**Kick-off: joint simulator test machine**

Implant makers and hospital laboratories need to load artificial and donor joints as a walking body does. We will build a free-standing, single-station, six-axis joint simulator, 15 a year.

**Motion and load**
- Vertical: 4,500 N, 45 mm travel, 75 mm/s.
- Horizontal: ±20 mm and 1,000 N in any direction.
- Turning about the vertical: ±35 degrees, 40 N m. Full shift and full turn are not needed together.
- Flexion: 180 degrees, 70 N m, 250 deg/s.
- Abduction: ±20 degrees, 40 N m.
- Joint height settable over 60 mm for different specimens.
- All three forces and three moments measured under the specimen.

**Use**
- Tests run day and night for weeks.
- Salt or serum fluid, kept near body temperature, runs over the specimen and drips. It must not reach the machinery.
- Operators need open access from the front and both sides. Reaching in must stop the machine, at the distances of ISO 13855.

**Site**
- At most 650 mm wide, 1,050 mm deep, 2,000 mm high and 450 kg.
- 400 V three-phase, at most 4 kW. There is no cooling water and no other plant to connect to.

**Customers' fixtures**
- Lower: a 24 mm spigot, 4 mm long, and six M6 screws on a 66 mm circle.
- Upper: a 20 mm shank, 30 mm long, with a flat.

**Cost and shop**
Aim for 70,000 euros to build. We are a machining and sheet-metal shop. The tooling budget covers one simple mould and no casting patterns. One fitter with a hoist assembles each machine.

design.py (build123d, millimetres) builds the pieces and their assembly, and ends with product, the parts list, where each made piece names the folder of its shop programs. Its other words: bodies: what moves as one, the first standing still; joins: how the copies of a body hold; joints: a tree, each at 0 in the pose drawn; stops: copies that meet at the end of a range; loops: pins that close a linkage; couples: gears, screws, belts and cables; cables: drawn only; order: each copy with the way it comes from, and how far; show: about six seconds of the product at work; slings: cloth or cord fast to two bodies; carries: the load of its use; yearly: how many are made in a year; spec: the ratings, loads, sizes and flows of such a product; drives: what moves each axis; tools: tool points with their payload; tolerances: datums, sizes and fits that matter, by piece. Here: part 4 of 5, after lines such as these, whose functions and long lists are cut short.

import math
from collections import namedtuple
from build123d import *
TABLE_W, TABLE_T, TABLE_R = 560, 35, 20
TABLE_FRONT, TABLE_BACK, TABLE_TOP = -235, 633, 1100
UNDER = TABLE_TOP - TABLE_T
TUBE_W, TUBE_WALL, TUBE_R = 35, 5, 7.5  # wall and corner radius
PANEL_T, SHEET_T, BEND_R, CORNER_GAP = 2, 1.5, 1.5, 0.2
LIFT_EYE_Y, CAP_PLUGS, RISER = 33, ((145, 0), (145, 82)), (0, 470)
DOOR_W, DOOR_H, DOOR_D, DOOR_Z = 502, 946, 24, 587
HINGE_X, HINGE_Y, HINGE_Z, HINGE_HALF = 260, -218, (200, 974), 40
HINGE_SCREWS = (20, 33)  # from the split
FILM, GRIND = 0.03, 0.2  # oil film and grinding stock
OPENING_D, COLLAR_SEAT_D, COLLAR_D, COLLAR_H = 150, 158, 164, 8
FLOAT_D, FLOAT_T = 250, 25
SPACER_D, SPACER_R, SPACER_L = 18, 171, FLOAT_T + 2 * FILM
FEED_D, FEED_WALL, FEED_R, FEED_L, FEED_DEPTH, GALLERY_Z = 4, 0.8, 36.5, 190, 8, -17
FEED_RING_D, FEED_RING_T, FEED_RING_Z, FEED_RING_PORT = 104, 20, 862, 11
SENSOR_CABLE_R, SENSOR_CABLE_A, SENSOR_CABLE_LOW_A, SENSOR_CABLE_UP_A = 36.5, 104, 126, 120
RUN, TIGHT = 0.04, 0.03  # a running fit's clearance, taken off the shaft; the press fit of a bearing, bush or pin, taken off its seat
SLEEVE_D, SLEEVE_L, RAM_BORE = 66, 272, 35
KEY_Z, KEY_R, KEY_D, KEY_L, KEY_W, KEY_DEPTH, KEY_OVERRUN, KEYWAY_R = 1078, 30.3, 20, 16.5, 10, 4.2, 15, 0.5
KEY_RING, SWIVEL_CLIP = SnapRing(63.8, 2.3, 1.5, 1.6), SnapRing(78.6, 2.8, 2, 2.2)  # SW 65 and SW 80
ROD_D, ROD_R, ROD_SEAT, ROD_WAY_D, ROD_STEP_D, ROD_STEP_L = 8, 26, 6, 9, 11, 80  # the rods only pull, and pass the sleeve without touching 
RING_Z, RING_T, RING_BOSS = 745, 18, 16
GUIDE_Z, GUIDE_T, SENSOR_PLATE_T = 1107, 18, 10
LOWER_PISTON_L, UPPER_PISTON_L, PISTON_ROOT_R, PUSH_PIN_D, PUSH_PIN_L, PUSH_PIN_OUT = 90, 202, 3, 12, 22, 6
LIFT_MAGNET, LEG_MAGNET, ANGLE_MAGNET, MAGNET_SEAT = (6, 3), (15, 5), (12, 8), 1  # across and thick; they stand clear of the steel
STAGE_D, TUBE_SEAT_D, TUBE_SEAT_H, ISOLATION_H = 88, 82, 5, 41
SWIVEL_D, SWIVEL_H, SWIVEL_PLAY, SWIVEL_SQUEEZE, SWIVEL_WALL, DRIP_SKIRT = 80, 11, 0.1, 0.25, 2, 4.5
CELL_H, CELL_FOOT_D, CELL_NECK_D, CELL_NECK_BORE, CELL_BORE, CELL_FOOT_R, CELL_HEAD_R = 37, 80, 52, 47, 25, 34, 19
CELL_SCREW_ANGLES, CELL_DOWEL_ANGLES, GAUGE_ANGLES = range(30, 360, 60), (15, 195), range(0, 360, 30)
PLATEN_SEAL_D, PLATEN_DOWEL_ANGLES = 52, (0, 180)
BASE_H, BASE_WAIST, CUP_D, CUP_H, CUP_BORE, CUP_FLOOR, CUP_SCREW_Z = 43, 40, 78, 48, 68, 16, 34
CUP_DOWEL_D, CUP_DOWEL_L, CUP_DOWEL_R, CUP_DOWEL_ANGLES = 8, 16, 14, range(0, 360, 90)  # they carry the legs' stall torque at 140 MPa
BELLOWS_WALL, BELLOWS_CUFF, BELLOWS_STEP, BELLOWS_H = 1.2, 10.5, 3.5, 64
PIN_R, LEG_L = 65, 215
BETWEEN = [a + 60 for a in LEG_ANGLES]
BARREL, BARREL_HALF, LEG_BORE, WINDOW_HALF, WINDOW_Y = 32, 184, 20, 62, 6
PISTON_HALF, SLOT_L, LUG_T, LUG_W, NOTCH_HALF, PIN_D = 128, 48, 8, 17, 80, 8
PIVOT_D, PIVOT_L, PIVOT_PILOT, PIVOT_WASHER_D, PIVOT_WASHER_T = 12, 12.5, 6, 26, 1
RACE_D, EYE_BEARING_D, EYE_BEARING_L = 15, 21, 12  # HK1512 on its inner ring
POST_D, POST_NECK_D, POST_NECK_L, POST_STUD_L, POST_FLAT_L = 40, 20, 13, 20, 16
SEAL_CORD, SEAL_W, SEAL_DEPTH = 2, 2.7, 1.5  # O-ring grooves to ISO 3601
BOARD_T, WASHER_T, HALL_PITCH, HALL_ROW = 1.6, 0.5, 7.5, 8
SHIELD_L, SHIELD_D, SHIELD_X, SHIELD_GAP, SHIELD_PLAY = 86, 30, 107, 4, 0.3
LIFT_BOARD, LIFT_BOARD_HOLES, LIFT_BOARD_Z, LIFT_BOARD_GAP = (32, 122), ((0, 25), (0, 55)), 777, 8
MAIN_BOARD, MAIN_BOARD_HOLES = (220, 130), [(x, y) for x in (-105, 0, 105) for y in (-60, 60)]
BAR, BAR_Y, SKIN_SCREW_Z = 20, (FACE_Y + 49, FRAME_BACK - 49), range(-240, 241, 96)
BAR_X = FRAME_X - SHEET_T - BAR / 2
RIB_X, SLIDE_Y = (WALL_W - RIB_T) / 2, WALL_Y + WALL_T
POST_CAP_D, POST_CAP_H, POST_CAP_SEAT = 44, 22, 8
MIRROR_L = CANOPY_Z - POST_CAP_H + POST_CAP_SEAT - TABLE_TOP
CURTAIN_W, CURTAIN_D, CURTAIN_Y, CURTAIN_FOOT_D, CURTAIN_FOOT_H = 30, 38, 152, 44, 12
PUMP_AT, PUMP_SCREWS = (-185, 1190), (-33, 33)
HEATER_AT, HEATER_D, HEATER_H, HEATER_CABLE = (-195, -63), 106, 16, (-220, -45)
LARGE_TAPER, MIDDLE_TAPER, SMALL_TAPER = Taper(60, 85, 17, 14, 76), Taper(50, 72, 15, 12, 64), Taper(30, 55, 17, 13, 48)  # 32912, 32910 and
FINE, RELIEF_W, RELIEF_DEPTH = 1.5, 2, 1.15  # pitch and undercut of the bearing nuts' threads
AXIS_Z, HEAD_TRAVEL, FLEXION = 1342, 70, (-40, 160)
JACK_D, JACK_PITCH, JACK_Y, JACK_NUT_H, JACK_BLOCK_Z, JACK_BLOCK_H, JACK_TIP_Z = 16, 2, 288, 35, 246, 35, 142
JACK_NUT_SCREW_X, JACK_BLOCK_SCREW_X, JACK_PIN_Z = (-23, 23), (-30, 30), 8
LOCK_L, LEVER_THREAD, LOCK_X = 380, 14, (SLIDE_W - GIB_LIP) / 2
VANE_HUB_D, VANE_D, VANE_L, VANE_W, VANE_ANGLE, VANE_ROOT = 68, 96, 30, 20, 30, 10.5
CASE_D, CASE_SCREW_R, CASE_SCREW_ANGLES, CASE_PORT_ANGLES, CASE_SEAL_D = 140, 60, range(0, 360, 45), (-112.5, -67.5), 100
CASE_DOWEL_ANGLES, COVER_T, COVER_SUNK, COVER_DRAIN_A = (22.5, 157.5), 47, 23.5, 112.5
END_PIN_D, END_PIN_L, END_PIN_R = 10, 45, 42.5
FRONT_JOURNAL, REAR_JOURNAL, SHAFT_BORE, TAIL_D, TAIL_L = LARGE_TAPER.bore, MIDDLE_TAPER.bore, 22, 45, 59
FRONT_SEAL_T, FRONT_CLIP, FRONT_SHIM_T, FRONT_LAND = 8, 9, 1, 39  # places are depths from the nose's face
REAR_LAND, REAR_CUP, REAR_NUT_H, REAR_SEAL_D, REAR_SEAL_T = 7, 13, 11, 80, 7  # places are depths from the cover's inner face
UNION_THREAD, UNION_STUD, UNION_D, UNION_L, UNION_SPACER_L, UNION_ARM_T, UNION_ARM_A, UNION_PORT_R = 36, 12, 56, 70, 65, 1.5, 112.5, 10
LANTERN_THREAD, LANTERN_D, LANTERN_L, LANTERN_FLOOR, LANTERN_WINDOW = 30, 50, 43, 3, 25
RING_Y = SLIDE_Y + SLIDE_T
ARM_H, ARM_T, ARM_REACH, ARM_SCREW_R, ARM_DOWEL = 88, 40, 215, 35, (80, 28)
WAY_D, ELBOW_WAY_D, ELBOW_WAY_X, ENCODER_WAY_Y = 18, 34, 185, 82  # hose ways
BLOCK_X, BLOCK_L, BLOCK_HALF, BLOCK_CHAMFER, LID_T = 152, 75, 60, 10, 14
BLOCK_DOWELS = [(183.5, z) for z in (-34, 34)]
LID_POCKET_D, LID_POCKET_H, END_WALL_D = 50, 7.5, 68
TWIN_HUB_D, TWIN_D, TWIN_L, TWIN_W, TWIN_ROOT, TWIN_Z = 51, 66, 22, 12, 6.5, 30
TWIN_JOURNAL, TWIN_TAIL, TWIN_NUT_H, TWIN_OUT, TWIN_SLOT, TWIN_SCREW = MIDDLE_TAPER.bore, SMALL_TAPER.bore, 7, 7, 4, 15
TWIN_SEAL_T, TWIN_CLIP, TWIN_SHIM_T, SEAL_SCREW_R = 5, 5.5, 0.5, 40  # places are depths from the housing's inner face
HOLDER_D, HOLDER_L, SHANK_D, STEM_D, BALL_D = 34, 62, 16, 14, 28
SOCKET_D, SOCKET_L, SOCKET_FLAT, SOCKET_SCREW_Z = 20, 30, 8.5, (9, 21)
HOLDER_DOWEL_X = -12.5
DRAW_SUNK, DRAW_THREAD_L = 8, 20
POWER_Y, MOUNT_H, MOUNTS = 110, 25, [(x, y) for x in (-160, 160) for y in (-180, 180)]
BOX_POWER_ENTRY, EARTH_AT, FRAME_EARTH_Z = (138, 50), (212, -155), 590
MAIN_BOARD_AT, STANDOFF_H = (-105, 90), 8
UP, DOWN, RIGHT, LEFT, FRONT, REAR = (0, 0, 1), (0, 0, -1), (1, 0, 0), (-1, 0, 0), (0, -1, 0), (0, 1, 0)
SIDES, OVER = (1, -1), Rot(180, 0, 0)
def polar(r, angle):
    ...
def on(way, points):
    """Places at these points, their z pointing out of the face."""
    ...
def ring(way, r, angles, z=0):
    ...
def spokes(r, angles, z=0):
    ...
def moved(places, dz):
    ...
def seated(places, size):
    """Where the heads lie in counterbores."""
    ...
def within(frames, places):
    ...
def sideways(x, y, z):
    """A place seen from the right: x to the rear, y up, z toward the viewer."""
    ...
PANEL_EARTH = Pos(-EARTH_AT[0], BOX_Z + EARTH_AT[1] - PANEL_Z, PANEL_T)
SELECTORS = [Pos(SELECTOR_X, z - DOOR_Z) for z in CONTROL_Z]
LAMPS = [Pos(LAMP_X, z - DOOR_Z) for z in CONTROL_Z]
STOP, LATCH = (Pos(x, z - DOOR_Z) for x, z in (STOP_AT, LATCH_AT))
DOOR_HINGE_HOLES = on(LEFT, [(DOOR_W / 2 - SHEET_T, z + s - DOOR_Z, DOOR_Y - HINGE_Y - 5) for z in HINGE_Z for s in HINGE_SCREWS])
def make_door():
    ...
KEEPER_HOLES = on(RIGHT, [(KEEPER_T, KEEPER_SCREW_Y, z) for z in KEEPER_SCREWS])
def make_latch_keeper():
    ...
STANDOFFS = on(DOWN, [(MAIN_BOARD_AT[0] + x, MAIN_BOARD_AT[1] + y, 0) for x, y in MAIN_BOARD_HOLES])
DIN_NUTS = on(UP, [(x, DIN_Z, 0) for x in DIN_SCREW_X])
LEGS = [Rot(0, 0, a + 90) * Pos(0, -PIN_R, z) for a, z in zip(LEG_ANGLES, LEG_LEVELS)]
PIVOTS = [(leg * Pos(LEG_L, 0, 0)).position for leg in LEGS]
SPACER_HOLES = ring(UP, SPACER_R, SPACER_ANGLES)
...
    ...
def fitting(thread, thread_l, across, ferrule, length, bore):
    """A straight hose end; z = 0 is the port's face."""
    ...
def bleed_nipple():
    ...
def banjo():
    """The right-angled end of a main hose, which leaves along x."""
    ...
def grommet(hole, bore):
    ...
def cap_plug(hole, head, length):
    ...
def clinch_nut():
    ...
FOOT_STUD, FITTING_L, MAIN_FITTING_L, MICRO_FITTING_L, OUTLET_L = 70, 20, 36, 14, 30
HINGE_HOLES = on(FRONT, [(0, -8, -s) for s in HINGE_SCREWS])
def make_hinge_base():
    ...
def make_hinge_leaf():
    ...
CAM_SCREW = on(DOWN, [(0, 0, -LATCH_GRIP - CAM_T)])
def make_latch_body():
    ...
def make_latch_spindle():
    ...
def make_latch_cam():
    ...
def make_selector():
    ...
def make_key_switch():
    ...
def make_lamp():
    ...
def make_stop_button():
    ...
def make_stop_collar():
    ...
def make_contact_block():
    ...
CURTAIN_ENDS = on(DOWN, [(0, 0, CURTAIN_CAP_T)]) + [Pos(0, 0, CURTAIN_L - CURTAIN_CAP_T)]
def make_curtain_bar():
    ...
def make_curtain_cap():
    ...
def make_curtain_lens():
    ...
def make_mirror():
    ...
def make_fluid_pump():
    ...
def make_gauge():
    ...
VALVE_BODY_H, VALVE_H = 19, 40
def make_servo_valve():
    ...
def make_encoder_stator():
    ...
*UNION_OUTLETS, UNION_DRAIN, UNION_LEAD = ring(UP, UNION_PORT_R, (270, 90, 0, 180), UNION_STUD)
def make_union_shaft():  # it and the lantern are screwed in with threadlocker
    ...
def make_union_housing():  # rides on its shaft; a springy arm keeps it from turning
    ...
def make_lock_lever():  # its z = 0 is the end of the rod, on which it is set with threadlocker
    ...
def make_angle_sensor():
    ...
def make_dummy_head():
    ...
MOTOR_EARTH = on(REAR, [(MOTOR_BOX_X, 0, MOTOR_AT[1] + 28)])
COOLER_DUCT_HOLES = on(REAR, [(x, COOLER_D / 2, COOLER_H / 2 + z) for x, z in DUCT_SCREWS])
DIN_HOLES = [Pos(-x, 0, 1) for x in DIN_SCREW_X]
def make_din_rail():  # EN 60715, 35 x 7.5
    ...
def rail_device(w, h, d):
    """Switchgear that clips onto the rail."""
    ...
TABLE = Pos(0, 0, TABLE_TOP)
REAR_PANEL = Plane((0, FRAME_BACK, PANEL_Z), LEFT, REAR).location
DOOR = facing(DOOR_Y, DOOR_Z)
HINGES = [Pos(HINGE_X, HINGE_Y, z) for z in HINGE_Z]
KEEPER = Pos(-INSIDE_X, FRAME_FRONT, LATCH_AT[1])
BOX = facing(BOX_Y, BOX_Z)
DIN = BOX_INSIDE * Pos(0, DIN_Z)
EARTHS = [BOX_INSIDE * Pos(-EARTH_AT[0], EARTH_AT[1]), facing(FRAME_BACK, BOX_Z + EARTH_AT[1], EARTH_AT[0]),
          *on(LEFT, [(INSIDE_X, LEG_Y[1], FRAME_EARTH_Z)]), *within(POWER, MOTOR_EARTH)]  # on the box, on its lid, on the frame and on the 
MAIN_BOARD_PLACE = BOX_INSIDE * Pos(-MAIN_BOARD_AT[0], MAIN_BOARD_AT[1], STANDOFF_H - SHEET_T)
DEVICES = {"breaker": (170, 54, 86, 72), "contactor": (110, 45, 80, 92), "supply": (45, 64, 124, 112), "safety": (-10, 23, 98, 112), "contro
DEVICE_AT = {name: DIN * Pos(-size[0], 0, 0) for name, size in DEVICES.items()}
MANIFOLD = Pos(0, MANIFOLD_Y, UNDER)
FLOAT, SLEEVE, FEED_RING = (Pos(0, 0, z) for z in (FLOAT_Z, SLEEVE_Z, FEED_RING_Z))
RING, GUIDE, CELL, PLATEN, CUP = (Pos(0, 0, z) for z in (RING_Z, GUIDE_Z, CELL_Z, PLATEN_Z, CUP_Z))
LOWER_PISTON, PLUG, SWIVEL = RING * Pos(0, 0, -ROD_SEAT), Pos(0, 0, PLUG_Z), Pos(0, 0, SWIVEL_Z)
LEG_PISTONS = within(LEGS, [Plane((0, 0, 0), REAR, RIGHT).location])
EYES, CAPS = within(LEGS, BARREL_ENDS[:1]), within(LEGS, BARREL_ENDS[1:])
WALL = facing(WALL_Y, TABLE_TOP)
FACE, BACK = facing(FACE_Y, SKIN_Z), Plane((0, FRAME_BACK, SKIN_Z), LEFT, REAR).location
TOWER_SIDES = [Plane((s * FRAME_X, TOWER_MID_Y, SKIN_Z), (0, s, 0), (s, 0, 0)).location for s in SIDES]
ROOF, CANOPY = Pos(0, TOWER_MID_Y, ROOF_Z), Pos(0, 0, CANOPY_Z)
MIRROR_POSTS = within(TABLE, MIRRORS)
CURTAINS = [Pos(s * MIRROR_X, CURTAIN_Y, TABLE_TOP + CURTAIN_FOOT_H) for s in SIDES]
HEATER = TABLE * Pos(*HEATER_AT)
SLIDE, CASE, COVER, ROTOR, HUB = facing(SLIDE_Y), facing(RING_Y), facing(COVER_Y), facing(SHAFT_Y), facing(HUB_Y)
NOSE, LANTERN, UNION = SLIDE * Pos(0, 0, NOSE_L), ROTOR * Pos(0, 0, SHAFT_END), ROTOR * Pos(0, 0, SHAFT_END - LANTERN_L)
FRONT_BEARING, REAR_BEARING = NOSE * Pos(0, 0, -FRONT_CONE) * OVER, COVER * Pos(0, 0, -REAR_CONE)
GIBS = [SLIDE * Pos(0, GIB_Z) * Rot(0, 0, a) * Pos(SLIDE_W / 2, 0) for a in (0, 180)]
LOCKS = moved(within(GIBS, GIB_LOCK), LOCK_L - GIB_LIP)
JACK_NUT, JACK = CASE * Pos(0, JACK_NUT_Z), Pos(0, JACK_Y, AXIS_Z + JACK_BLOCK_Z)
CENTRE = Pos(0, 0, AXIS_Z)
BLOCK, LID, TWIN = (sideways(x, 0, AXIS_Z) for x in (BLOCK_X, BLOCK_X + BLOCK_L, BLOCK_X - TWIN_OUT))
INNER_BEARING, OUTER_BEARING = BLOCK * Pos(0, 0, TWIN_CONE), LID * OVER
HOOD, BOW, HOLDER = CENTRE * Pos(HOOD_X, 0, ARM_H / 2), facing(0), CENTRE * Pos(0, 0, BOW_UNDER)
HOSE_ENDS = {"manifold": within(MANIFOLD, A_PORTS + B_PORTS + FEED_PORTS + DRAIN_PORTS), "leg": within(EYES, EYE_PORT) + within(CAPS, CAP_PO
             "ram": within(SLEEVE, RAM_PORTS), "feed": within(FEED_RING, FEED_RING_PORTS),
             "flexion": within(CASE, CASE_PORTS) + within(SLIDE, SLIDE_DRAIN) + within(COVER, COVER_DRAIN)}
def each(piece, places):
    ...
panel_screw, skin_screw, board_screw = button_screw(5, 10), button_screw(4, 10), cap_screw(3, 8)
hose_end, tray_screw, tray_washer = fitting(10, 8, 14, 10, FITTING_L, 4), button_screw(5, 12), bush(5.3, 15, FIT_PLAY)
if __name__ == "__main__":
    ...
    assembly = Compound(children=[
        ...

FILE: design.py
        *each(bush(3, 4.2, STANDOFF_H), within(BOX, STANDOFFS)),  # Standoff
        MAIN_BOARD_PLACE * make_interface_board(),  # Interface board-1
        *each(board_screw, within(MAIN_BOARD_PLACE, [Pos(x, y, BOARD_T) for x, y in MAIN_BOARD_HOLES])),  # Interface board screw
        *each(clinch_nut(), within(BOX, DIN_NUTS)),  # Clinch nut
        *each(button_screw(5, 16), [BOX * Pos(*EARTH_AT), REAR_PANEL * PANEL_EARTH]),  # Earth stud
        *each(bush(5.3, 10, 1), EARTHS),  # Earth lug
        *each(bush(5.3, 10, 0.6), moved(EARTHS, 1)),  # Earth washer
        *each(nut(5, 8, 4.7), moved(EARTHS[:2], 1.6)),  # Earth nut
        *each(panel_screw, moved(EARTHS[2:], 1.6)),  # Earth screw
        DIN * make_din_rail(),  # Mounting rail-1
        *each(button_screw(4, 6), within(DIN, DIN_HOLES)),  # Mounting rail screw
        DEVICE_AT["breaker"] * rail_device(*DEVICES["breaker"][1:]),  # Circuit breaker-1
        DEVICE_AT["contactor"] * rail_device(*DEVICES["contactor"][1:]),  # Contactor-1
        DEVICE_AT["supply"] * rail_device(*DEVICES["supply"][1:]),  # Power supply-1
        DEVICE_AT["safety"] * rail_device(*DEVICES["safety"][1:]),  # Safety relay-1
        DEVICE_AT["controller"] * rail_device(*DEVICES["controller"][1:]),  # Controller-1

        DOOR * make_door(),  # Door-1
        *each(make_hinge_base(), HINGES),  # Hinge base
        *each(cap_screw(5, 16), moved(within(HINGES, HINGE_HOLES), -12)),  # Hinge base screw
        *each(make_hinge_leaf(), HINGES),  # Hinge leaf
        *each(panel_screw, within(DOOR, DOOR_HINGE_HOLES)),  # Hinge leaf screw
        DOOR * LATCH * make_latch_body(),  # Latch body-1
        DOOR * LATCH * make_latch_spindle(),  # Latch spindle-1
        DOOR * LATCH * make_latch_cam(),  # Latch cam-1
        *each(panel_screw, within(DOOR * LATCH, CAM_SCREW)),  # Cam screw
        DOOR * LATCH * Pos(0, 0, -SHEET_T - 5) * nut(22, 27, 5),  # Latch nut-1
        KEEPER * make_latch_keeper(),  # Latch keeper-1
        *each(cap_screw(4, 12), within(KEEPER, KEEPER_HOLES)),  # Keeper screw
        *each(make_selector(), within(DOOR, SELECTORS[:2])),  # Selector
        DOOR * SELECTORS[2] * make_key_switch(),  # Key switch-1
        *each(make_lamp(), within(DOOR, LAMPS[:2])),  # Green lamp
        DOOR * LAMPS[2] * make_lamp(),  # Yellow lamp-1
        DOOR * STOP * make_stop_button(),  # Stop button-1
        DOOR * STOP * make_stop_collar(),  # Stop collar-1
        *each(make_contact_block(), moved(within(DOOR, [*SELECTORS, STOP]), -SHEET_T)),  # Contact block
        *each(make_contact_block(), moved(within(DOOR, LAMPS), -SHEET_T)),  # Lamp block

        TABLE * make_table(),  # Table-1
        *each(cap_screw(8, 20), moved(within(TABLE, FRAME_BOLTS), TUBE_WALL)),  # Table bolt
        *each(set_screw(16, 16, 8), within(TABLE, LIFT_EYES)),  # Blanking screw
        *each(cap_plug(24, 30, 7), [TABLE * Pos(*at) for at in CAP_PLUGS]),  # Table plug
        *each(make_spacer(), moved(within(TABLE, SPACER_HOLES), -TABLE_T)),  # Spacer
        Pos(0, 0, UNDER - SPACER_L) * make_support_plate(),  # Support plate-1
        *each(cap_screw(8, 65), seated(within(TABLE, SPACER_HOLES), 8)),  # Spacer screw
        TABLE * make_bellows_collar(),  # Bellows collar-1
        TABLE * make_bellows(),  # Bellows-1
        TABLE * band_clamp(COLLAR_D, 9),  # Band clamp-1
        TABLE * Pos(0, 0, BELLOWS_H - 6.5) * band_clamp(STAGE_D, 6),  # Upper band clamp-1
        SWIVEL * make_swivel_ring(),  # Swivel ring-1
        SWIVEL * Pos(0, 0, SWIVEL_H / 2) * o_ring(SWIVEL_D),  # Swivel seal-1
        HEATER * make_reservoir_plate(),  # Reservoir plate-1
        HEATER * Pos(0, 0, HEATER_ROOM - 1.5) * bush(14, 80, 1.5),  # Heater pad-1
        HEATER * bush(5.3, 10, HEATER_ROOM),  # Reservoir spacer-1
        HEATER * Pos(0, 0, HEATER_H) * cap_screw(5, 25),  # Reservoir screw-1

        FLOAT * make_bearing_plate(),  # Bearing plate-1
        *each(set_screw(8, 5, 4), moved(within(FLOAT, GALLERY_PLUGS), -0.5)),  # Gallery plug
        *each(make_feed_tube(), moved(within(FLOAT, FEEDS), -FEED_DEPTH + 3.5)),  # Feed tube
        FLOAT * Pos(0, 0, -FLOAT_T) * make_stop_ring(),  # Stop ring-1
        *each(bush(0.3, 3, 3), moved(within(FLOAT, UPPER_JETS + LOWER_JETS), -3)),  # Restrictor
        FEED_RING * make_feed_ring(),  # Feed ring-1
        *each(set_screw(5, 16, 2.5), moved(within(FEED_RING, FEED_RING_SCREW), 16 - (FEED_RING_D - SLEEVE_D + RUN) / 2)),  # Feed ring screw
        *each(hose_end, HOSE_ENDS["feed"]),  # Feed hose end
        FLOAT * Pos(*polar(SENSOR_CABLE_R, SENSOR_CABLE_A), -FLOAT_T) * bush(4, 5 - RUN, FLOAT_T - 0.5),  # Lower cable bush-1
        SLEEVE * make_sleeve(),  # Sleeve-1
        *each(cap_screw(5, 16), seated(within(SLEEVE, FLANGE_HOLES), 5)),  # Flange screw
        PLUG * make_sleeve_plug(),  # Sleeve plug-1
        PLUG * Pos(0, 0, PLUG_SEAL_Z) * o_ring(RAM_BORE - 2 * SEAL_DEPTH),  # Plug seal-1
        Pos(0, 0, LINER_Z) * make_sleeve_liner(),  # Sleeve liner-1
        *each(make_ram_key(), KEYS),  # Ram key
        Pos(0, 0, KEY_Z - KEY_RING.thick / 2) * Rot(0, 0, BETWEEN[0]) * snap_ring(KEY_RING),  # Key ring-1
        *each(hose_end, HOSE_ENDS["ram"]),  # Ram hose end
        *each(make_sleeve_bracket(), LEGS),  # Sleeve bracket
        *each(bush(PIN_D + RUN, 12, LUG_T), moved(LEGS, -LUG_T / 2)),  # Bracket bearing
        *each(cap_screw(5, 16), within(LEGS, BRACKET_HOLES)),  # Bracket screw
        *each(dowel(6, 14), within(LEGS, on(FRONT, [(0, PIN_R - SLEEVE_D / 2 + 7, 0)]))),  # Bracket dowel
        SLEEVE * LIFT_BOARD_PLACE * make_lift_board(),  # Lift board-1
        *each(bush(3.2, 6, LIFT_BOARD_GAP), moved(within(SLEEVE, LIFT_BOARD_SCREWS), -LIFT_BOARD_GAP)),  # Lift board washer
        *each(cap_screw(3, 16), moved(within(SLEEVE, LIFT_BOARD_SCREWS), BOARD_T)),  # Lift board screw

        GUIDE * make_upper_piston(),  # Upper piston-1
        GUIDE * Pos(0, 0, GUIDE_T + PUSH_PIN_OUT) * make_push_pin(),  # Push pin-1
        LOWER_PISTON * make_lower_piston(),  # Lower piston-1
        *each(dowel(*LIFT_MAGNET, 0.03), moved(within(RING, RING_MAGNET), -MAGNET_SEAT)),  # Lift magnet
        *each(make_tie_rod(), ring(UP, ROD_R, BETWEEN, RING_Z - ROD_SEAT)),  # Tie rod
        RING * make_guide_ring(),  # Guide ring-1
        *each(cap_screw(8, 30), seated(within(RING, RING_CENTRE_HOLE), 8)),  # Piston screw
        CELL * Pos(*SENSOR_CABLE_UP, -SENSOR_PLATE_T) * bush(4, 5 - RUN, SENSOR_PLATE_T + CELL_FOOT_T + 0.5),  # Upper cable bush-1
        *each(cap_screw(5, 20), seated(within(RING, RING_ROD_HOLES) + within(GUIDE, GUIDE_ROD_HOLES), 5)),  # Rod screw
        CELL * make_sensor_plate(),  # Sensor plate-1
        *each(cap_screw(6, 16), seated(within(CELL, SENSOR_PLATE_HOLES), 6)),  # Sensor plate screw
        *each(dowel(6, 14), moved(within(CELL, GUIDE_DOWELS), -SENSOR_PLATE_T - 7)),  # Guide dowel
        *each(dowel(5, 12), moved(within(CELL, CELL_DOWELS), -6)),  # Sensor dowel
        CELL * make_load_sensor(),  # Load sensor-1
        *each(make_gauge(), [CELL * Rot(0, 0, a) * Pos(0, 0, GAUGE_Z) for a in GAUGE_ANGLES]),  # Strain gauge
        *each(cap_screw(5, 16), within(CELL, CELL_FOOT_HOLES)),  # Sensor screw
        Pos(0, 0, TUBE_Z) * make_isolation_tube(),  # Isolation tube-1
        Pos(0, 0, SWIVEL_CLIP_Z) * snap_ring(SWIVEL_CLIP),  # Swivel clip-1
        *each(dowel(6, 16), within(CELL, ring(UP, CELL_HEAD_R, PLATEN_DOWEL_ANGLES, CELL_H - 8))),  # Specimen plate dowel
        PLATEN * make_specimen_plate(),  # Specimen plate-1
        PLATEN * Pos(0, 0, -SEAL_DEPTH / 2) * o_ring(PLATEN_SEAL_D),  # Holder seal-1
        *each(cap_screw(6, 25), moved(within(PLATEN, PLATEN_HOLES), -PLATEN_SUNK)),  # Specimen plate screw
        PLATEN * make_holder_base(),  # Holder base-1
        *each(cap_screw(6, 16), seated(within(PLATEN, BASE_HOLES), 6)),  # Holder screw
        CUP * make_potting_cup(),  # Potting cup-1
        *each(cap_screw(10, 20), seated([CUP * Pos(0, 0, CUP_FLOOR)], 10)),  # Cup screw
        *each(dowel(CUP_DOWEL_D, CUP_DOWEL_L), within(CUP, ring(UP, CUP_DOWEL_R, CUP_DOWEL_ANGLES, -CUP_DOWEL_L / 2))),  # Cup dowel
        CUP * Pos(0, 0, CUP_FLOOR) * make_dummy_plateau(),  # Dummy plateau-1
        *each(set_screw(5, 6, 2.5), moved(within(CUP, CUP_SCREWS), 0.9)),  # Cup set screw

        Pos(PIVOTS[0].X, PIVOTS[0].Y, UNDER) * make_short_leg_post(),  # Short leg post-1
        Pos(PIVOTS[1].X, PIVOTS[1].Y, UNDER) * make_middle_leg_post(),  # Middle leg post-1
        Pos(PIVOTS[2].X, PIVOTS[2].Y, UNDER) * make_long_leg_post(),  # Long leg post-1
        *each(bush(PIVOT_D, RACE_D, PIVOT_L), [Pos(p.X, p.Y, p.Z - PIVOT_L / 2) for p in PIVOTS]),  # Pivot ring
        *each(bush(PIVOT_D, PIVOT_WASHER_D, PIVOT_WASHER_T), [w for p in PIVOTS for s in SIDES for w in on((0, 0, s), [(p.X, p.Y, p.Z + s * PIVOT_L / 2)])]),  # Pivot washer
        *each(shoulder_screw(), on(DOWN, [(p.X, p.Y, p.Z - PIVOT_L / 2 - PIVOT_WASHER_T) for p in PIVOTS])),  # Pivot screw
        *each(make_leg_cylinder(), LEGS),  # Leg cylinder
        *each(make_cylinder_eye(), EYES),  # Cylinder eye
        *each(bush(RACE_D + RUN, EYE_BEARING_D, EYE_BEARING_L), [Pos(p.X, p.Y, p.Z - EYE_BEARING_L / 2) for p in PIVOTS]),  # Eye bearing
        *each(make_cylinder_cap(), CAPS),  # Cylinder cap
        *each(o_ring(LEG_BORE), moved(within(LEGS, BARREL_ENDS), SEAL_DEPTH / 2)),  # Cap seal
        *each(cap_screw(4, 25), within(within(LEGS, BARREL_ENDS), CAP_HOLES)),  # Cap screw
        *each(hose_end, HOSE_ENDS["leg"]),  # Leg hose end
        *each(make_leg_board(), within(LEGS, [LEG_BOARD_PLACE])),  # Leg board
        *each(bush(3.2, 7, WASHER_T), moved(within(LEGS, LEG_BOARD_SCREWS), -WASHER_T)),  # Leg board washer
        *each(cap_screw(3, 6), moved(within(LEGS, LEG_BOARD_SCREWS[:1]), BOARD_T)),  # Leg board screw
        *each(bush(3.2, 6, SHIELD_GAP), moved(within(LEGS, LEG_BOARD_SCREWS[1:]), BOARD_T)),  # Shield spacer
        *each(make_leg_shield(), within(LEGS, SHIELDS)),  # Leg shield
        *each(cap_screw(3, 12), moved(within(LEGS, LEG_BOARD_SCREWS[1:]), BOARD_T + SHIELD_GAP + SHEET_T)),  # Shield screw
        *each(make_leg_piston(), LEG_PISTONS),  # Leg piston
        *each(dowel(*LEG_MAGNET, 0.01), moved(within(LEG_PISTONS, PISTON_ENDS), -MAGNET_SEAT)),  # Leg magnet
        *each(dowel(PIN_D, 18), moved(LEGS, -9)),  # Piston pin

        MANIFOLD * make_manifold(),  # Manifold-1
        *each(cap_screw(6, 65), within(MANIFOLD, MANIFOLD_SCREWS)),  # Manifold screw
        *each(make_servo_valve(), within(MANIFOLD, VALVES)),  # Servo valve
        *each(cap_screw(4, 25), moved(within(within(MANIFOLD, VALVES), VALVE_HOLES), VALVE_BODY_H)),  # Valve screw
        *each(hose_end, HOSE_ENDS["manifold"]),  # Manifold hose end
        *each(banjo(), within(MANIFOLD, MAIN_PORTS)),  # Main hose end
        *each(set_screw(16, 10, 8), moved(within(MANIFOLD, MAIN_PLUGS), -0.5)),  # Manifold plug

        WALL * make_tower_plate(),  # Tower plate-1
        *each(make_tower_rib(), [sideways(s * RIB_X, SLIDE_Y, TABLE_TOP) for s in SIDES]),  # Tower rib
        *each(cap_screw(10, 35), seated(within(WALL, WALL_RIB_HOLES + WALL_JACK_HOLES), 10)),  # Tower plate screw
        *each(cap_screw(10, 45), seated(within(TABLE, TOWER_BOLTS), 10)),  # Tower bolt
        *each(make_tower_bar(), [Pos(s * BAR_X, y, TABLE_TOP) * Rot(0, 0, 90 - 90 * s) for s in SIDES for y in BAR_Y]),  # Tower bar
        *each(cap_screw(6, 40), seated(within(TABLE, BAR_BOLTS), 6)),  # Bar screw
        FACE * make_tower_face(),  # Tower face-1
        BACK * make_tower_back(),  # Tower back-1
        *each(make_tower_side(), TOWER_SIDES),  # Tower side
        *each(skin_screw, within(TOWER_SIDES, TOWER_SIDE_HOLES)),  # Tower side screw
        *each(grommet(10, 6), within(FACE, CURTAIN_GROMMETS)),  # Face grommet
        FACE * PUMP_PLACE * make_fluid_pump(),  # Fluid pump-1
        *each(skin_screw, within(FACE, PUMP_HOLES)),  # Pump screw
        ROOF * make_roof(),  # Roof-1
        *each(cap_screw(6, 20), seated(within(ROOF, ROOF_HOLES), 6)),  # Roof screw
        *each(make_mirror_post(), MIRROR_POSTS),  # Mirror post
        *each(make_mirror(), MIRROR_POSTS),  # Mirror
        *each(dowel(4, 14), moved(within(TABLE, MIRROR_DOWELS), -7)),  # Post dowel
        *each(cap_screw(8, 40), seated(within(TABLE, MIRROR_BOLTS), 8)),  # Post screw
        *each(make_post_cap(), moved(MIRROR_POSTS, MIRROR_L - POST_CAP_SEAT)),  # Post cap

        *each(make_curtain_foot(), moved(CURTAINS, -CURTAIN_FOOT_H)),  # Curtain foot
        *each(make_curtain_bar(), CURTAINS),  # Light curtain
        *each(make_curtain_lens(), CURTAINS),  # Curtain lens
        *each(make_curtain_cap(), within(CURTAINS, CURTAIN_ENDS)),  # Curtain cap
        *each(cap_screw(6, 55), seated(within(TABLE, CURTAIN_BOLTS), 6)),  # Curtain screw
        CANOPY * make_canopy(),  # Canopy-1
        *each(bush(6.4, 12, 1.6), within(CANOPY, CANOPY_HOLES)),  # Canopy washer
        *each(button_screw(6, 35), moved(within(CANOPY, CANOPY_HOLES[:2]), 1.6)),  # Front canopy screw
        *each(button_screw(6, 20), moved(within(CANOPY, CANOPY_HOLES[2:]), 1.6)),  # Rear canopy screw

        *each(make_gib(), GIBS),  # Gib
        *each(cap_screw(8, 65), within(GIBS, GIB_HOLES)),  # Gib screw
        *each(threaded_rod(8, LOCK_L), LOCKS),  # Lock screw
        *each(make_lock_lever(), LOCKS),  # Lock lever
        SLIDE * Pos(0, JACK_BLOCK_Z + JACK_BLOCK_H / 2) * make_jack_block(),  # Jack block-1
        JACK * make_jack_screw(),  # Jack screw-1
        JACK * Pos(0, 0, WHEEL_Z - JACK_SLEEVE_L) * make_jack_sleeve(),  # Jack sleeve-1
        JACK * Pos(0, 0, WHEEL_Z) * make_jack_wheel(),  # Jack wheel-1
        *each(dowel(4, 28), moved(within(JACK, spokes(14, [0], WHEEL_Z + JACK_PIN_Z)), -28)),  # Wheel pin
        SLIDE * make_head_slide(),  # Head slide-1
        JACK_NUT * make_jack_nut(),  # Jack nut-1
        *each(cap_screw(10, 60), within(JACK_NUT, JACK_NUT_HOLES)),  # Jack nut screw
        NOSE * make_shutter(),  # Shutter-1
        *each(skin_screw, within(NOSE, SHUTTER_HOLES)),  # Shutter screw
        NOSE * OVER * bush(FRONT_JOURNAL - 0.02, LARGE_TAPER.outside, FRONT_SEAL_T),  # Front lip seal-1
        FRONT_BEARING * taper_cup(LARGE_TAPER),  # Front bearing-1
        *each(dowel(END_PIN_D, END_PIN_L), within(CASE, ring(DOWN, END_PIN_R, END_PIN_ANGLES, END_PIN_IN))),  # End pin
        CASE * make_vane_ring(),  # Vane ring-1
        *each(o_ring(CASE_SEAL_D), [CASE * Pos(0, 0, z) for z in (-SEAL_DEPTH / 2, SEAL_DEPTH / 2 - CASE_L)]),  # Ring seal
        *each(cord(VANE_L), moved(within(CASE, CASE_STRIP), -FILM)),  # Flexion abutment seal
        *each(dowel(8, 50), within(CASE, ring(DOWN, CASE_SCREW_R, CASE_DOWEL_ANGLES, 10))),  # Ring dowel
        COVER * make_vane_cover(),  # Vane cover-1
        *each(cap_screw(8, 70), moved(within(COVER, COVER_HOLES), -COVER_SUNK)),  # Vane cover screw
        REAR_BEARING * taper_cup(MIDDLE_TAPER),  # Rear bearing-1
        COVER * Pos(0, 0, -COVER_T) * bush(TAIL_D - 0.02, REAR_SEAL_D, REAR_SEAL_T),  # Rear lip seal-1
        COVER * Pos(0, 0, -COVER_T) * make_encoder_stator(),  # Encoder stator-1
        *each(cap_screw(3, 12), moved(within(COVER, ENCODER_HOLES), 5)),  # Encoder screw
        *each(hose_end, HOSE_ENDS["flexion"]),  # Flexion hose end
        UNION * make_union_housing(),  # Union housing-1
        *each(bush(6.4, 12, UNION_SPACER_L), within(COVER, UNION_SCREW)),  # Union spacer
        *each(cap_screw(6, 75), moved(within(COVER, UNION_SCREW), UNION_SPACER_L + UNION_ARM_T)),  # Union screw

        ROTOR * make_flexion_rotor(),  # Flexion rotor-1
        *each(cord(VANE_L), within(ROTOR, VANE_STRIP)),  # Flexion vane seal
        FRONT_BEARING * taper_cone(LARGE_TAPER),  # Front cone-1
        FRONT_BEARING * OVER * bush(FRONT_JOURNAL + 0.2, 75, FRONT_SHIM_T),  # Front shim-1
        NOSE * Pos(0, 0, -FRONT_CLIP) * OVER * circlip(FRONT_JOURNAL),  # Front circlip-1
        REAR_BEARING * taper_cone(MIDDLE_TAPER),  # Rear cone-1
        REAR_BEARING * OVER * bearing_nut(REAR_JOURNAL, 70, REAR_NUT_H),  # Rear nut-1
        COVER * Pos(0, 0, -COVER_T - 10.5) * bush(TAIL_D, 56, 10),  # Encoder ring-1
        LANTERN * make_union_lantern(),  # Union lantern-1
        UNION * make_union_shaft(),  # Union shaft-1
        HUB * make_hub_plate(),  # Hub plate-1
        *each(cap_screw(8, 20), seated(within(HUB, HUB_SCREWS), 8)),  # Hub screw
        *each(dowel(6, 20), moved(within(HUB, HUB_DOWEL), -11)),  # Shaft dowel
        HUB * Pos(*ARM_DOWEL, -9) * dowel(6, 18),  # Arm dowel-1
        CENTRE * make_flexion_arm(),  # Flexion arm-1
        *each(cap_screw(6, 50), seated(within(CENTRE, ARM_HOLES), 6)),  # Arm screw
        HUB * make_counterweight(),  # Counterweight-1
        *each(cap_screw(6, 50), seated(within(HUB, WEIGHT_HOLES), 6)),  # Counterweight screw
        *each(cap_plug(WAY_D, WAY_D + 3, 8), within(CENTRE, WAY_MOUTH)),  # Arm plug
        BLOCK * make_abduction_housing(),  # Abduction housing-1
        *each(cap_screw(10, 90), moved(within(CENTRE, BLOCK_HOLES), -BLOCK_SUNK)),  # Housing screw
        *each(dowel(8, 20), on(REAR, [(x, BLOCK_HALF - 10, AXIS_Z + z) for x, z in BLOCK_DOWELS])),  # Housing dowel
        *each(fitting(6, 6, 8, 7, MICRO_FITTING_L, 2.5), within(BLOCK, BLOCK_PORTS) + within(UNION, UNION_OUTLETS)),  # Abduction hose end
        *each(fitting(8, 7, 10, 8, MICRO_FITTING_L, 4), within(BLOCK, BLOCK_DRAIN) + [UNION * UNION_DRAIN]),  # Drain hose end
        *each(bleed_nipple(), within(BLOCK, BLOCK_BLEEDS)),  # Bleed nipple
        HOOD * make_abduction_hood(),  # Abduction hood-1
        *each(cap_screw(4, 16), seated(within(HOOD, HOOD_HOLES), 4)),  # Hood screw
        BLOCK * bush(TWIN_JOURNAL - 0.02, MIDDLE_TAPER.outside, TWIN_SEAL_T),  # Abduction lip seal-1
        *each(bush(4.3, 12, 1), within(BLOCK, SEAL_SCREWS)),  # Seal washer
        *each(skin_screw, moved(within(BLOCK, SEAL_SCREWS), 1)),  # Seal screw
        INNER_BEARING * taper_cup(MIDDLE_TAPER),  # Inner bearing-1
        *each(cord(TWIN_L), moved(within(BLOCK, BLOCK_STRIPS), -FILM)),  # Abduction abutment seal
        LID * make_abduction_wall(),  # Abduction wall-1
        LID * make_abduction_cover(),  # Abduction cover-1
        LID * Pos(0, 0, -SEAL_DEPTH / 2) * o_ring(END_WALL_D),  # Cover seal-1
        OUTER_BEARING * taper_cup(SMALL_TAPER),  # Outer bearing-1
        *each(cap_screw(6, 20), seated(within(LID, LID_HOLES), 6)),  # Cover screw
        LID * Pos(0, 0, LID_T) * make_angle_sensor(),  # Angle sensor-1

        TWIN * make_abduction_rotor(),  # Abduction rotor-1
        *each(cord(TWIN_L), within(TWIN, TWIN_STRIPS)),  # Abduction vane seal
        INNER_BEARING * taper_cone(MIDDLE_TAPER),  # Inner cone-1
        INNER_BEARING * OVER * bush(TWIN_JOURNAL + 0.2, 62, TWIN_SHIM_T),  # Inner shim-1
        BLOCK * Pos(0, 0, TWIN_CLIP) * circlip(TWIN_JOURNAL),  # Inner circlip-1
        OUTER_BEARING * taper_cone(SMALL_TAPER),  # Outer cone-1
        LID * bearing_nut(TWIN_TAIL, 45, TWIN_NUT_H),  # Outer nut-1
        TWIN * Pos(0, 0, TWIN_END) * OVER * dowel(*ANGLE_MAGNET, 0.03),  # Angle magnet-1
        BOW * make_abduction_arm(),  # Abduction arm-1
        *each(cap_screw(12, 40), moved(within(BOW, BOW_HOLES), -BOW_SUNK)),  # Abduction arm screw
        HOLDER * make_upper_holder(),  # Upper holder-1
        HOLDER * Pos(HOLDER_DOWEL_X, 0, -6) * dowel(5, 12),  # Holder dowel-1
        *each(set_screw(4, 6, 2), moved(within(BOW, BOW_SET_SCREW), -1.02)),  # Holder set screw
        HOLDER * make_drawbolt(),  # Drawbolt-1
        HOLDER * Pos(0, 0, -HOLDER_L) * make_dummy_stem(),  # Dummy stem-1
        *each(set_screw(8, 8, 4), moved(within(HOLDER, SOCKET_SCREWS), SOCKET_FLAT + 8 - HOLDER_D / 2)),  # Stem screw
        CENTRE * make_dummy_head(),  # Dummy head-1
    ])


# ================================================================ The product

STEEL, SHEET, ALLOY, SHAFT = "mild steel S235", "steel DC01", "alloy steel 42CrMo4", "hardened shaft steel"
ALU, HARD_ALU, STAINLESS = "aluminium 6061-T6", "aluminium 7075-T6", "stainless steel 303"
BLUE, PALE, SLATE, BLACK, WHITE = "#1d2a44 paint", "#c9ccc6 paint", "#343d4b paint", "#1b1b1e paint", "#d9dbd8 paint"
DYED, OLIVE, UMBER = "#1b1b1e anodised aluminium", "#77735f anodised aluminium", "#33322c anodised aluminium"


def made(material, finish, *names, **more):
    return {name: {"folder": name.lower().replace(" ", "_"), "material": material, "finish": finish, **more} for name in names}


def standard(size, *names, **more):
    return {name: {"bought": size, **more} for name in names}


def unit(name, sold_as, material, finish, grams, *threads):
    return {name: {"bought": sold_as, "material": material, "finish": finish, "grams": grams, **({"threads": list(threads)} if threads else {})}}


def thread(male, d, pitch, z0, z1, place=Location()):
    return {"male": male, "d": d, "pitch": pitch, "from": list((place * Pos(0, 0, z0)).position), "to": list((place * Pos(0, 0, z1)).position)}


def n(name, first, last=None):
    """Copies 1 to first, or first to last."""
    return [f"{name}-{k}" for k in (range(first, last + 1) if last else range(1, first + 1))]


def one(*names):
    return [f"{name}-1" for name in names]


def share(name, k, count=1):
    """The copies that belong to leg k."""
    return n(name, k * count + 1, (k + 1) * count)


OPERATOR_THREAD, BLOCK_THREAD = thread(True, 22, 1, -1, -14), thread(False, 22, 1, 0, -13.5)
UNION_SOLD_AS = "rotary union, three passages, 21 MPa, with slip ring and torque arm"
CURTAIN_SOLD_AS = "safety light curtain, type 4, 600 mm, 24 V 5 W"
pieces = {
    **made(STEEL, BLUE, "Hinge leg", "Latch leg", "Rear leg", "Top rail", "Middle rail", "Bottom rail", "Cross rail", "Foot plate"),
    **made(SHEET, PALE, "Side panel", "Rear panel", "Control box", "Oil pan", "Pan end", "Cooler duct"), **made(STEEL, PALE, "Floor plate"),
    **made(SHEET, BLUE, "Door", "Tower face", "Tower back"), **made(SHEET, SLATE, "Tower side"), **made("aluminium 5052-H32", DYED, "Shutter"),
    **made(ALU, OLIVE, "Table"), **made(ALU, "aluminium", "Latch keeper", "Feed ring", "Stop ring", "Manifold", "Tower plate", "Tower rib", "Tower bar", "Roof", "Post cap", "Curtain foot", "Reservoir plate", "Jack wheel"),
    **made(ALU, WHITE, "Mirror post"), **made(ALU, DYED, "Bellows collar"), **made("acrylic", "clear", "Canopy"), **made("rubber NBR", "black rubber", "Bellows"),
    **made("steel C45", "steel", "Support plate", "Spacer", "Push pin", "Guide ring", "Sensor plate", "Sleeve bracket", "Gib", "Jack block"),
    **made("steel C45", "blackened steel", "Short leg post", "Middle leg post", "Long leg post", threads=[thread(True, 16, 2, 4, POST_STUD_L)]),
    **made("steel C45", "steel", "Jack screw", threads=[thread(True, JACK_D, JACK_PITCH, -10, JACK_TIP)]),
    **made("phosphor bronze", "bronze", "Jack nut", threads=[thread(False, JACK_D, JACK_PITCH, 0, -JACK_NUT_H, on(REAR, [(0, JACK_NUT_H / 2, RING_Y - JACK_Y)])[0])]),
    **made(ALLOY, "steel", "Bearing plate", "Sleeve", "Sleeve plug", "Upper piston"), **made(SHAFT, "steel", "Lower piston", "Tie rod", "Leg piston"),
    **made("phosphor bronze", "bronze", "Sleeve liner", "Ram key", "Swivel ring"), **made(SHEET, "zinc steel", "Leg shield"),
    **made(ALLOY, "steel", "Flexion rotor", threads=[thread(True, REAR_JOURNAL, FINE, REAR_THREAD, REAR_THREAD_END), thread(False, LANTERN_THREAD, FINE, SHAFT_END, SHAFT_END + UNION_STUD + 2)]),
    **made(HARD_ALU, "aluminium", "Union lantern", threads=[thread(True, LANTERN_THREAD, FINE, RELIEF_W, UNION_STUD), thread(False, UNION_THREAD, FINE, -LANTERN_L, UNION_STUD + 1 - LANTERN_L)]),
    **made(ALLOY, "steel", "Abduction rotor", threads=[thread(True, TWIN_TAIL, FINE, TWIN_THREAD, TWIN_END)]), **made("stainless steel 304", "stainless steel", "Feed tube", "Jack sleeve"),
    **made(STAINLESS, "stainless steel", "Isolation tube", "Specimen plate", "Holder base", "Potting cup"),
    **made("stainless steel 420", "stainless steel", "Upper holder", threads=[thread(False, SHANK_D, FINE, 0, -DRAW_THREAD_L - 2.5)]),
    **made(ALLOY, "zinc steel", "Drawbolt", threads=[thread(True, SHANK_D, FINE, DRAW_RUN_OUT - 1, -DRAW_THREAD_L)]),
    **made(HARD_ALU, "aluminium", "Load sensor", "Hub plate"), **made(ALLOY, "blackened steel", "Abduction arm"), **made(STEEL, "zinc steel", "Counterweight"),
    **made(HARD_ALU, OLIVE, "Leg cylinder", "Cylinder cap", "Cylinder eye", "Head slide", "Vane ring", "Vane cover", "Abduction wall"), **made(HARD_ALU, UMBER, "Abduction cover"), **made(ALU, UMBER, "Abduction hood"),
    **made(HARD_ALU, DYED, "Flexion arm", "Abduction housing"),
    **made("acetal (POM)", "white plastic", "Dummy plateau"), **made("stainless steel 420", "stainless steel", "Dummy stem"),
    **made("FR4", "green plastic", "Leg board", "Lift board", "Interface board"),

    **standard("ISO7380 M5x10", "Side panel screw", "Rear panel screw", "Duct screw", "Hinge leaf screw", "Cam screw", "Earth screw", finish="blackened steel"),
    **standard("ISO7380 M5x12", "Pan screw", "Box screw", finish="blackened steel"),
    **standard("ISO7380 M4x10", "Tower side screw", "Pump screw", "Shutter screw", "Seal screw", finish="blackened steel"), **standard("ISO7380 M4x6", "Mounting rail screw"),
    **standard("ISO7380 M6x35", "Front canopy screw"), **standard("ISO7380 M6x20", "Rear canopy screw"),
    **standard("ISO4762 M3x8", "Interface board screw"), **standard("ISO4762 M3x6", "Leg board screw"), **standard("ISO4762 M3x16", "Lift board screw"), **standard("ISO4762 M3x12", "Encoder screw", "Shield screw"),
    **standard("ISO4762 M4x12", "Keeper screw"), **standard("ISO4762 M4x16", "Hood screw"), **standard("ISO4762 M4x25", "Cap screw", "Valve screw"),
    **standard("ISO4762 M5x16", "Hinge base screw", "Flange screw", "Bracket screw", "Sensor screw"), **standard("ISO4762 M5x20", "Rod screw"), **standard("ISO4762 M5x25", "Reservoir screw"),
    **standard("ISO4762 M5x10", "Floor screw"), **standard("ISO4762 M6x10", "Cooler screw"), **standard("ISO4762 M6x16", "Sensor plate screw", "Holder screw"),
    **standard("ISO4762 M6x20", "Roof screw", "Cover screw"), **standard("ISO4762 M6x75", "Union screw"), **standard("ISO4762 M6x25", "Specimen plate screw"), **standard("ISO4762 M6x40", "Bar screw"),
    **standard("ISO4762 M6x50", "Arm screw", "Counterweight screw"), **standard("ISO4762 M6x55", "Curtain screw"), **standard("ISO4762 M6x65", "Manifold screw"),
    **standard("ISO4762 M8x12", "Mount screw"), **standard("ISO4762 M8x20", "Table bolt", "Hub screw"), **standard("ISO4762 M8x30", "Piston screw"),
    **standard("ISO4762 M8x40", "Post screw"), **standard("ISO4762 M8x65", "Spacer screw", "Gib screw"), **standard("ISO4762 M8x70", "Vane cover screw"),
    **standard("ISO4762 M10x20", "Cup screw"), **standard("ISO4762 M10x35", "Tower plate screw"), **standard("ISO4762 M12x40", "Abduction arm screw"),
    **standard("ISO4762 M10x45", "Tower bolt"), **standard("ISO4762 M10x60", "Jack nut screw"), **standard("ISO4762 M10x90", "Housing screw"),
    **standard("ISO4026 M16x16", "Blanking screw"), **standard("ISO4026 M5x6", "Cup set screw"), **standard("ISO4026 M4x6", "Holder set screw"),
    **standard("ISO4026 M5x16", "Feed ring screw"), **standard("ISO4026 M8x8", "Stem screw"), **standard(f"ROD M8x{LOCK_L}", "Lock screw"),
    **standard("ISO7380 M5x16", "Earth stud"), **standard("ISO4032 M5", "Earth nut"), **unit("Earth lug", "ring terminal M5, 2.5 mm2", "copper", "zinc steel", 0.5),
    **unit("Earth washer", "toothed lock washer DIN 6798 A5.3", "steel", "zinc steel", 0.3),
    **standard("ISO4035 M16", "Foot nut"), **unit("Shield spacer", "spacer sleeve 3.2 x 6 x 4", "PA6", "white plastic", 0.1),
    **standard("ISO7089 M6", "Canopy washer"), **standard("NYLON M3", "Leg board washer"), **unit("Lift board washer", "spacer sleeve 3.2 x 6 x 8", "PA6", "white plastic", 0.2),
    **{k: v for name in ("Pan", "Box") for k, v in unit(f"{name} washer", "washer DIN 7349 5.3 x 15 x 2", "steel", "zinc steel", 2.4).items()},
    **unit("Seal washer", "washer ISO 7093 M4", "steel", "blackened steel", 0.8), **unit("Union spacer", "spacer sleeve 6.4 x 12 x 65", "aluminium", "aluminium", 14),
    **standard("STANDOFF M3x8", "Standoff"), **standard("CLINCH M4", "Clinch nut"), **standard("MAGNET 6x3", "Lift magnet"), **standard("MAGNET 15x5", "Leg magnet"),
    **unit("Angle magnet", "diametric magnet 6 x 3 in an aluminium carrier 12 x 8", "aluminium", "aluminium", 3),
    **standard("ISO2338 6x14", "Bracket dowel", "Guide dowel"), **standard("ISO2338 5x12", "Holder dowel", "Sensor dowel"),
    **standard("ISO2338 4x14", "Post dowel"), **standard("ISO2338 4x28", "Wheel pin"),
    **standard("ISO2338 8x50", "Ring dowel"), **standard("ISO2338 6x20", "Shaft dowel"), **standard("ISO2338 6x18", "Arm dowel"), **standard("ISO2338 8x20", "Housing dowel"),
    **standard("ORING 20x2", "Cap seal", material="rubber NBR"), **standard("ORING 100x2", "Ring seal", material="rubber NBR"), **standard("ORING 68x2", "Cover seal", material="rubber NBR"),
    **standard("ORING 32x2", "Plug seal", material="rubber NBR"), **standard("ORING 52x2", "Holder seal", material="rubber NBR"), **standard("ORING 80x2", "Swivel seal", material="rubber NBR"),
    **unit("Cup dowel", "hardened dowel pin ISO 8734 8 x 16, stainless", "stainless steel", "stainless steel", 6), **unit("Specimen plate dowel", "hardened dowel pin ISO 8734 6 x 16", "steel", "steel", 3.5),
    **unit("Piston pin", "hardened dowel pin ISO 8734 8 x 18", "steel", "steel", 7), **unit("End pin", "hardened dowel pin ISO 8734 10 x 45", "steel", "steel", 27),
    **unit("Restrictor", "screw-in orifice M3 x 3, bore 0.3", "brass", "brass", 0.2, thread(True, 3, 0.5, 0, 3)),
    **unit("Upper cable bush", "cable bush, PVC sleeving 4 x 5", "PVC", "black plastic", 0.3), **unit("Lower cable bush", "cable bush, PVC sleeving 4 x 5", "PVC", "black plastic", 0.2),
    **unit("Bleed nipple", "bleed nipple M6 with its seat", "steel", "zinc steel", 4, thread(True, 6, 1, 0, -6)),
    **unit("Reservoir spacer", "spacer sleeve 5.3 x 10 x 6", "PA6", "white plastic", 0.4),
    **unit("Pivot screw", "shoulder screw ISO 7379 12 x 20, M10", "steel", "blackened steel", 42, thread(True, 10, 1.5, -SHOULDER_L, -SHOULDER_L - 16)),
    **unit("Gallery plug", "socket plug DIN 906 M8x1", "steel", "zinc steel", 2, thread(True, 8, 1, 0, -5)),
    **unit("Manifold plug", "socket plug DIN 906 M16x1.5", "steel", "zinc steel", 12, thread(True, 16, 1.5, 0, -10)),
    **{k: v for name in ("Ram", "Feed", "Leg", "Manifold", "Flexion") for k, v in unit(f"{name} hose end", "hose fitting M10x1 taper, sealing in its thread, DN4, 25 MPa", "steel", "zinc steel", 18, thread(True, 10, 1, 0, -8)).items()},
    **unit("Main hose end", "banjo hose fitting M16x1.5 with seals, DN8, 25 MPa", "steel", "zinc steel", 130, thread(True, 16, 1.5, 0, -10)),
    **unit("Abduction hose end", "microbore hose fitting M6 with face seal, DN2.5, 25 MPa", "steel", "zinc steel", 5, thread(True, 6, 1, 0, -6)),
    **unit("Drain hose end", "hose fitting M8x1 with face seal, DN4", "steel", "zinc steel", 7, thread(True, 8, 1, 0, -7)),
    **unit("Pan outlet", "weld-on hose nipple DN19", STEEL, PALE, 80),
    **unit("Bracket bearing", "full complement needle bearing HN0808", "steel", "steel", 3), **unit("Eye bearing", "needle bearing HK1512", "steel", "steel", 11),
    **unit("Pivot ring", "hardened inner ring IR 12 x 15 x 12.5", "steel", "steel", 6), **unit("Pivot washer", "thrust washer AS1226", "steel", "steel", 3),
    **{k: v for seat, number, grams in (("Front", "32912", 290), ("Rear", "32910", 190), ("Inner", "32910", 190), ("Outer", "32006 X", 170)) for ring_name, part in (("bearing", 0.35), ("cone", 0.65))
       for k, v in unit(f"{seat} {ring_name}", f"tapered roller bearing {number}, class P5", "steel", "steel", round(grams * part)).items()},
    **unit("Front shim", "shim DIN 988 60 x 75 x 1", "steel", "steel", 12), **unit("Inner shim", "shim DIN 988 50 x 62 x 0.5", "steel", "steel", 4),
    **standard("circlip DIN 471 60 x 2", "Front circlip", material="spring steel", finish="blackened steel", grams=13, flexible=True),
    **standard("circlip DIN 471 50 x 2", "Inner circlip", material="spring steel", finish="blackened steel", grams=10, flexible=True),
    **standard("snap ring SW 65", "Key ring", material="spring steel", finish="blackened steel", grams=5.5, flexible=True),
    **standard("snap ring SW 80, stainless", "Swivel clip", material="stainless spring steel 301", finish="stainless steel", grams=11, flexible=True),
    **unit("Rear nut", "self-locking bearing nut M50x1.5", "steel", "steel", 140, thread(False, REAR_JOURNAL, FINE, 0, REAR_NUT_H)),
    **unit("Outer nut", "self-locking bearing nut M30x1.5", "steel", "steel", 43, thread(False, TWIN_TAIL, FINE, 0, TWIN_NUT_H)),
    **unit("Union housing", UNION_SOLD_AS, "aluminium", "aluminium", 380),
    **unit("Union shaft", UNION_SOLD_AS, "stainless steel", "stainless steel", 450, thread(True, UNION_THREAD, FINE, 0, UNION_STUD), thread(False, 8, 1, 0, -9, UNION_DRAIN),
           *[thread(False, 6, 1, 0, -8, p) for p in UNION_OUTLETS]),
    **unit("Lock lever", "clamping lever 63, M8", "zinc", BLACK, 70, thread(False, 8, 1.25, 0, -LEVER_THREAD)),
    **unit("Front lip seal", "shaft seal DIN 3760 60 x 85 x 8, NBR", "rubber NBR", "black rubber", 35), **unit("Rear lip seal", "shaft seal DIN 3760 45 x 80 x 7, NBR", "rubber NBR", "black rubber", 35),
    **unit("Abduction lip seal", "pressure shaft seal 50 x 72 x 5, 1 MPa, NBR", "rubber NBR", "black rubber", 18),
    **{k: v for axis, length in (("Flexion", VANE_L), ("Abduction", TWIN_L)) for seat in ("vane", "abutment")
       for k, v in unit(f"{axis} {seat} seal", f"sealing cord 4 x {length}, NBR with PTFE coat", "rubber NBR", "black rubber", length * 0.015).items()},
    **unit("Band clamp", "band clamp 160-170, 9 wide", "stainless steel", "blackened steel", 26), **unit("Upper band clamp", "band clamp 85-95, 6 wide", "stainless steel", "blackened steel", 10),
    **unit("Box grommet", "cable grommet 50", "rubber NBR", "black rubber", 6), **unit("Face grommet", "cable grommet 10", "rubber NBR", "black rubber", 1),
    **unit("Table plug", "blanking plug 24", "LDPE", "black plastic", 3), **unit("Arm plug", "blanking plug 18", "LDPE", "black plastic", 2),
    **unit("Levelling foot", "levelling foot M16, pad 50", "steel", "zinc steel", 240, thread(True, 16, 2, 22, FOOT_STUD)),
    **unit("Hinge base", "door hinge 80", "zinc", BLACK, 70),
    **unit("Hinge leaf", "door hinge 80", "zinc", BLACK, 65, *[thread(False, 5, 0.8, 0, -10, p) for p in on(LEFT, [(DOOR_W / 2 - HINGE_X, 5, s) for s in HINGE_SCREWS])]),
    **unit("Latch body", "quarter-turn latch, grip 44", "zinc", BLACK, 60, thread(True, 22, 1.5, 0, -20)), **unit("Latch cam", "cam for quarter-turn latch, square 8", "steel", "zinc steel", 8),
    **unit("Latch spindle", "quarter-turn latch, grip 44", "steel", "blackened steel", 52, thread(False, 5, 0.8, -0.2, -11.2, CAM_SCREW[0])),
    **unit("Latch nut", "lock nut M22x1.5", "steel", "zinc steel", 10, thread(False, 22, 1.5, 0, 5)),
    **unit("Selector", "selector switch head 22 mm", "PA6", "black plastic", 25, OPERATOR_THREAD), **unit("Key switch", "key switch head 22 mm", "zinc", "black plastic", 60, OPERATOR_THREAD),
    **unit("Green lamp", "pilot lamp lens 22 mm, green", "PC", "#19c95c plastic", 12, OPERATOR_THREAD), **unit("Yellow lamp", "pilot lamp lens 22 mm, yellow", "PC", "#e3bb16 plastic", 12, OPERATOR_THREAD),
    **unit("Stop button", "emergency stop head 40 mm, turn to release", "PA6", "#cf2a27 plastic", 45, OPERATOR_THREAD), **unit("Stop collar", "emergency stop collar 22 mm", "PA6", "#e8c414 plastic", 5),
    **unit("Contact block", "switch contact block, two poles, 24 V 3 A", "PA6", "dark grey plastic", 30, BLOCK_THREAD), **unit("Lamp block", "LED lamp block 24 V 0.4 W", "PA6", "dark grey plastic", 20, BLOCK_THREAD),
    **unit("Light curtain", CURTAIN_SOLD_AS, "aluminium", "#efc512 paint", 800, *[thread(False, 6, 1, 0, -14, p) for p in CURTAIN_ENDS]), **unit("Curtain cap", CURTAIN_SOLD_AS, "PA6", "black plastic", 4),
    **unit("Curtain lens", CURTAIN_SOLD_AS, "acrylic", "#1a1210 plastic", 20), **unit("Mirror", "mirror glass 30 x 582 x 2", "glass", "chrome", 87),
    **unit("Fluid pump", "peristaltic pump 24 V 10 W, panel mounting", "PA6", "#dcd8c0 plastic", 750, *[thread(False, 4, 0.7, 0, 11, Pos(0, s)) for s in PUMP_SCREWS]),
    **unit("Heater pad", "heating pad 24 V 50 W with thermostat and thermal fuse", "silicone", "#b5482a plastic", 12),
    **unit("Strain gauge", "strain gauge, two grids of 1000 ohm, encapsulated", "polyimide", "#c98a2b plastic", 0.1),
    **unit("Servo valve", "servo valve ISO 10372 size 01, 7 L/min, 21 MPa, 20 mA, with port seals", "stainless steel", "stainless steel", 190),
    **unit("Encoder stator", "absolute ring encoder, bore 45, 5 V", "aluminium", "black plastic", 70), **unit("Encoder ring", "absolute ring encoder, bore 45, 5 V", "steel", "steel", 70),
    **unit("Angle sensor", "magnetic angle sensor 22 mm, sealed, 5 V", "stainless steel", "stainless steel", 18),
    **unit("Dummy head", "ceramic ball head 28 mm", "ceramic", "white plastic", 38),
    **unit("Power unit", "hydraulic power unit 400 V 3 kW, 18 L/min at 8 MPa, filled 28 L tank with level and 65 C cut-out, filter, accumulator, relief and dump valve", "steel", "#3b4754 paint", 82000,
           *[thread(False, 8, 1.25, 0, 14, Pos(x, y)) for x, y in MOUNTS], thread(False, 5, 0.8, 0, -10, MOTOR_EARTH[0])),
    **unit("Rubber mount", "anti-vibration mount 40 x 25, M8", "rubber NR", "black rubber", 70, thread(True, 8, 1.25, MOUNT_H, MOUNT_H + 11), thread(False, 8, 1.25, 0, 11)),
    **unit("Oil cooler", "oil cooler for 18 L/min with guarded fan 24 V 60 W", "aluminium", BLACK, 7000, *[thread(False, 5, 0.8, 0, -10, p) for p in COOLER_DUCT_HOLES]),
    **unit("Mounting rail", "top-hat rail EN 60715 35 x 7.5", "steel", "zinc steel", 150),
    **unit("Circuit breaker", "circuit breaker, three poles, 400 V 10 A", "PA6", "light grey plastic", 330),
    **unit("Contactor", "contactor 400 V 4 kW with overload relay, coil 24 V", "PA6", "dark grey plastic", 450),
    **unit("Power supply", "power supply 400 V to 24 V 10 A, fused", "aluminium", "aluminium", 900), **unit("Safety relay", "safety relay 24 V, two channels, three contacts, manual reset", "PA6", "#efc512 plastic", 190),
    **unit("Controller", "real-time controller 24 V 15 W with six analogue outputs of +/-10 V, 16 analogue inputs of 16 bit, SSI input and digital outputs", "aluminium", "dark grey paint", 700),
    **unit("Mains inlet", "mains inlet 400 V 16 A, five poles", "PA6", "#b3261e plastic", 110, thread(True, 40, 1.5, 0, -30)), **unit("Inlet nut", "lock nut M40x1.5", "PA6", "black plastic", 8, thread(False, 40, 1.5, 0, 7)),
    **unit("Network socket", "panel socket RJ45, 22 mm", "PA6", "black plastic", 20, thread(True, 22, 1.5, 0, -26)), **unit("Socket nut", "lock nut M22x1.5", "steel", "zinc steel", 10, thread(False, 22, 1.5, 0, 5)),
}

# Screws in the stage, the legs and the gimbal are set with threadlocker; the gimbal's are of class 12.9.
# Each rotor runs in two tapered roller bearings, back to back: the shim is chosen to centre the vanes between their walls, and the nut preloads the pair.
LEG_POSTS = one("Short leg post", "Middle leg post", "Long leg post")
OPERATORS = [*n("Selector", 2), "Key switch-1", "Stop button-1", *n("Green lamp", 2), "Yellow lamp-1"]
GAUGES = n("Strain gauge", len(GAUGE_ANGLES))  # 24 grids: a full bridge for each force and each moment
SWITCHGEAR = one("Circuit breaker", "Contactor", "Power supply", "Safety relay", "Controller")
bodies = {
    "frame": ["Table-1"],
    "door": [*one("Door", "Latch body", "Latch nut", "Stop collar"), *OPERATORS, *n("Contact block", 4), *n("Lamp block", 3), *n("Hinge leaf", 2), *n("Hinge leaf screw", 4)],
    "latch": one("Latch spindle", "Latch cam", "Cam screw"),
    **{f"cylinder {k + 1}": [c for name, count in (("Leg cylinder", 1), ("Cylinder eye", 1), ("Eye bearing", 1), ("Cylinder cap", 1), ("Cap seal", 2), ("Cap screw", 8), ("Leg board", 1),
                                                   ("Leg board washer", 5), ("Leg board screw", 1), ("Leg shield", 2), ("Shield spacer", 4), ("Shield screw", 4)) for c in share(name, k, count)]
                            + [f"Leg hose end-{k + 1}", f"Leg hose end-{k + 4}"] for k in range(3)},
    **{f"piston {k + 1}": share("Leg piston", k) + share("Leg magnet", k, 2) + share("Piston pin", k) for k in range(3)},

    "sleeve": [*one("Sleeve", "Bearing plate", "Sleeve plug", "Plug seal", "Sleeve liner", "Key ring", "Lift board", "Feed ring", "Feed ring screw", "Lower cable bush", "Stop ring"), *n("Ram key", 3),
               *n("Restrictor", 6), *n("Feed hose end", 3), *n("Bracket dowel", 3), *n("Gallery plug", 3), *n("Feed tube", 3), *n("Flange screw", 6), *n("Ram hose end", 2),
               *n("Sleeve bracket", 3), *n("Bracket bearing", 3), *n("Bracket screw", 6), *n("Lift board washer", 2), *n("Lift board screw", 2)],
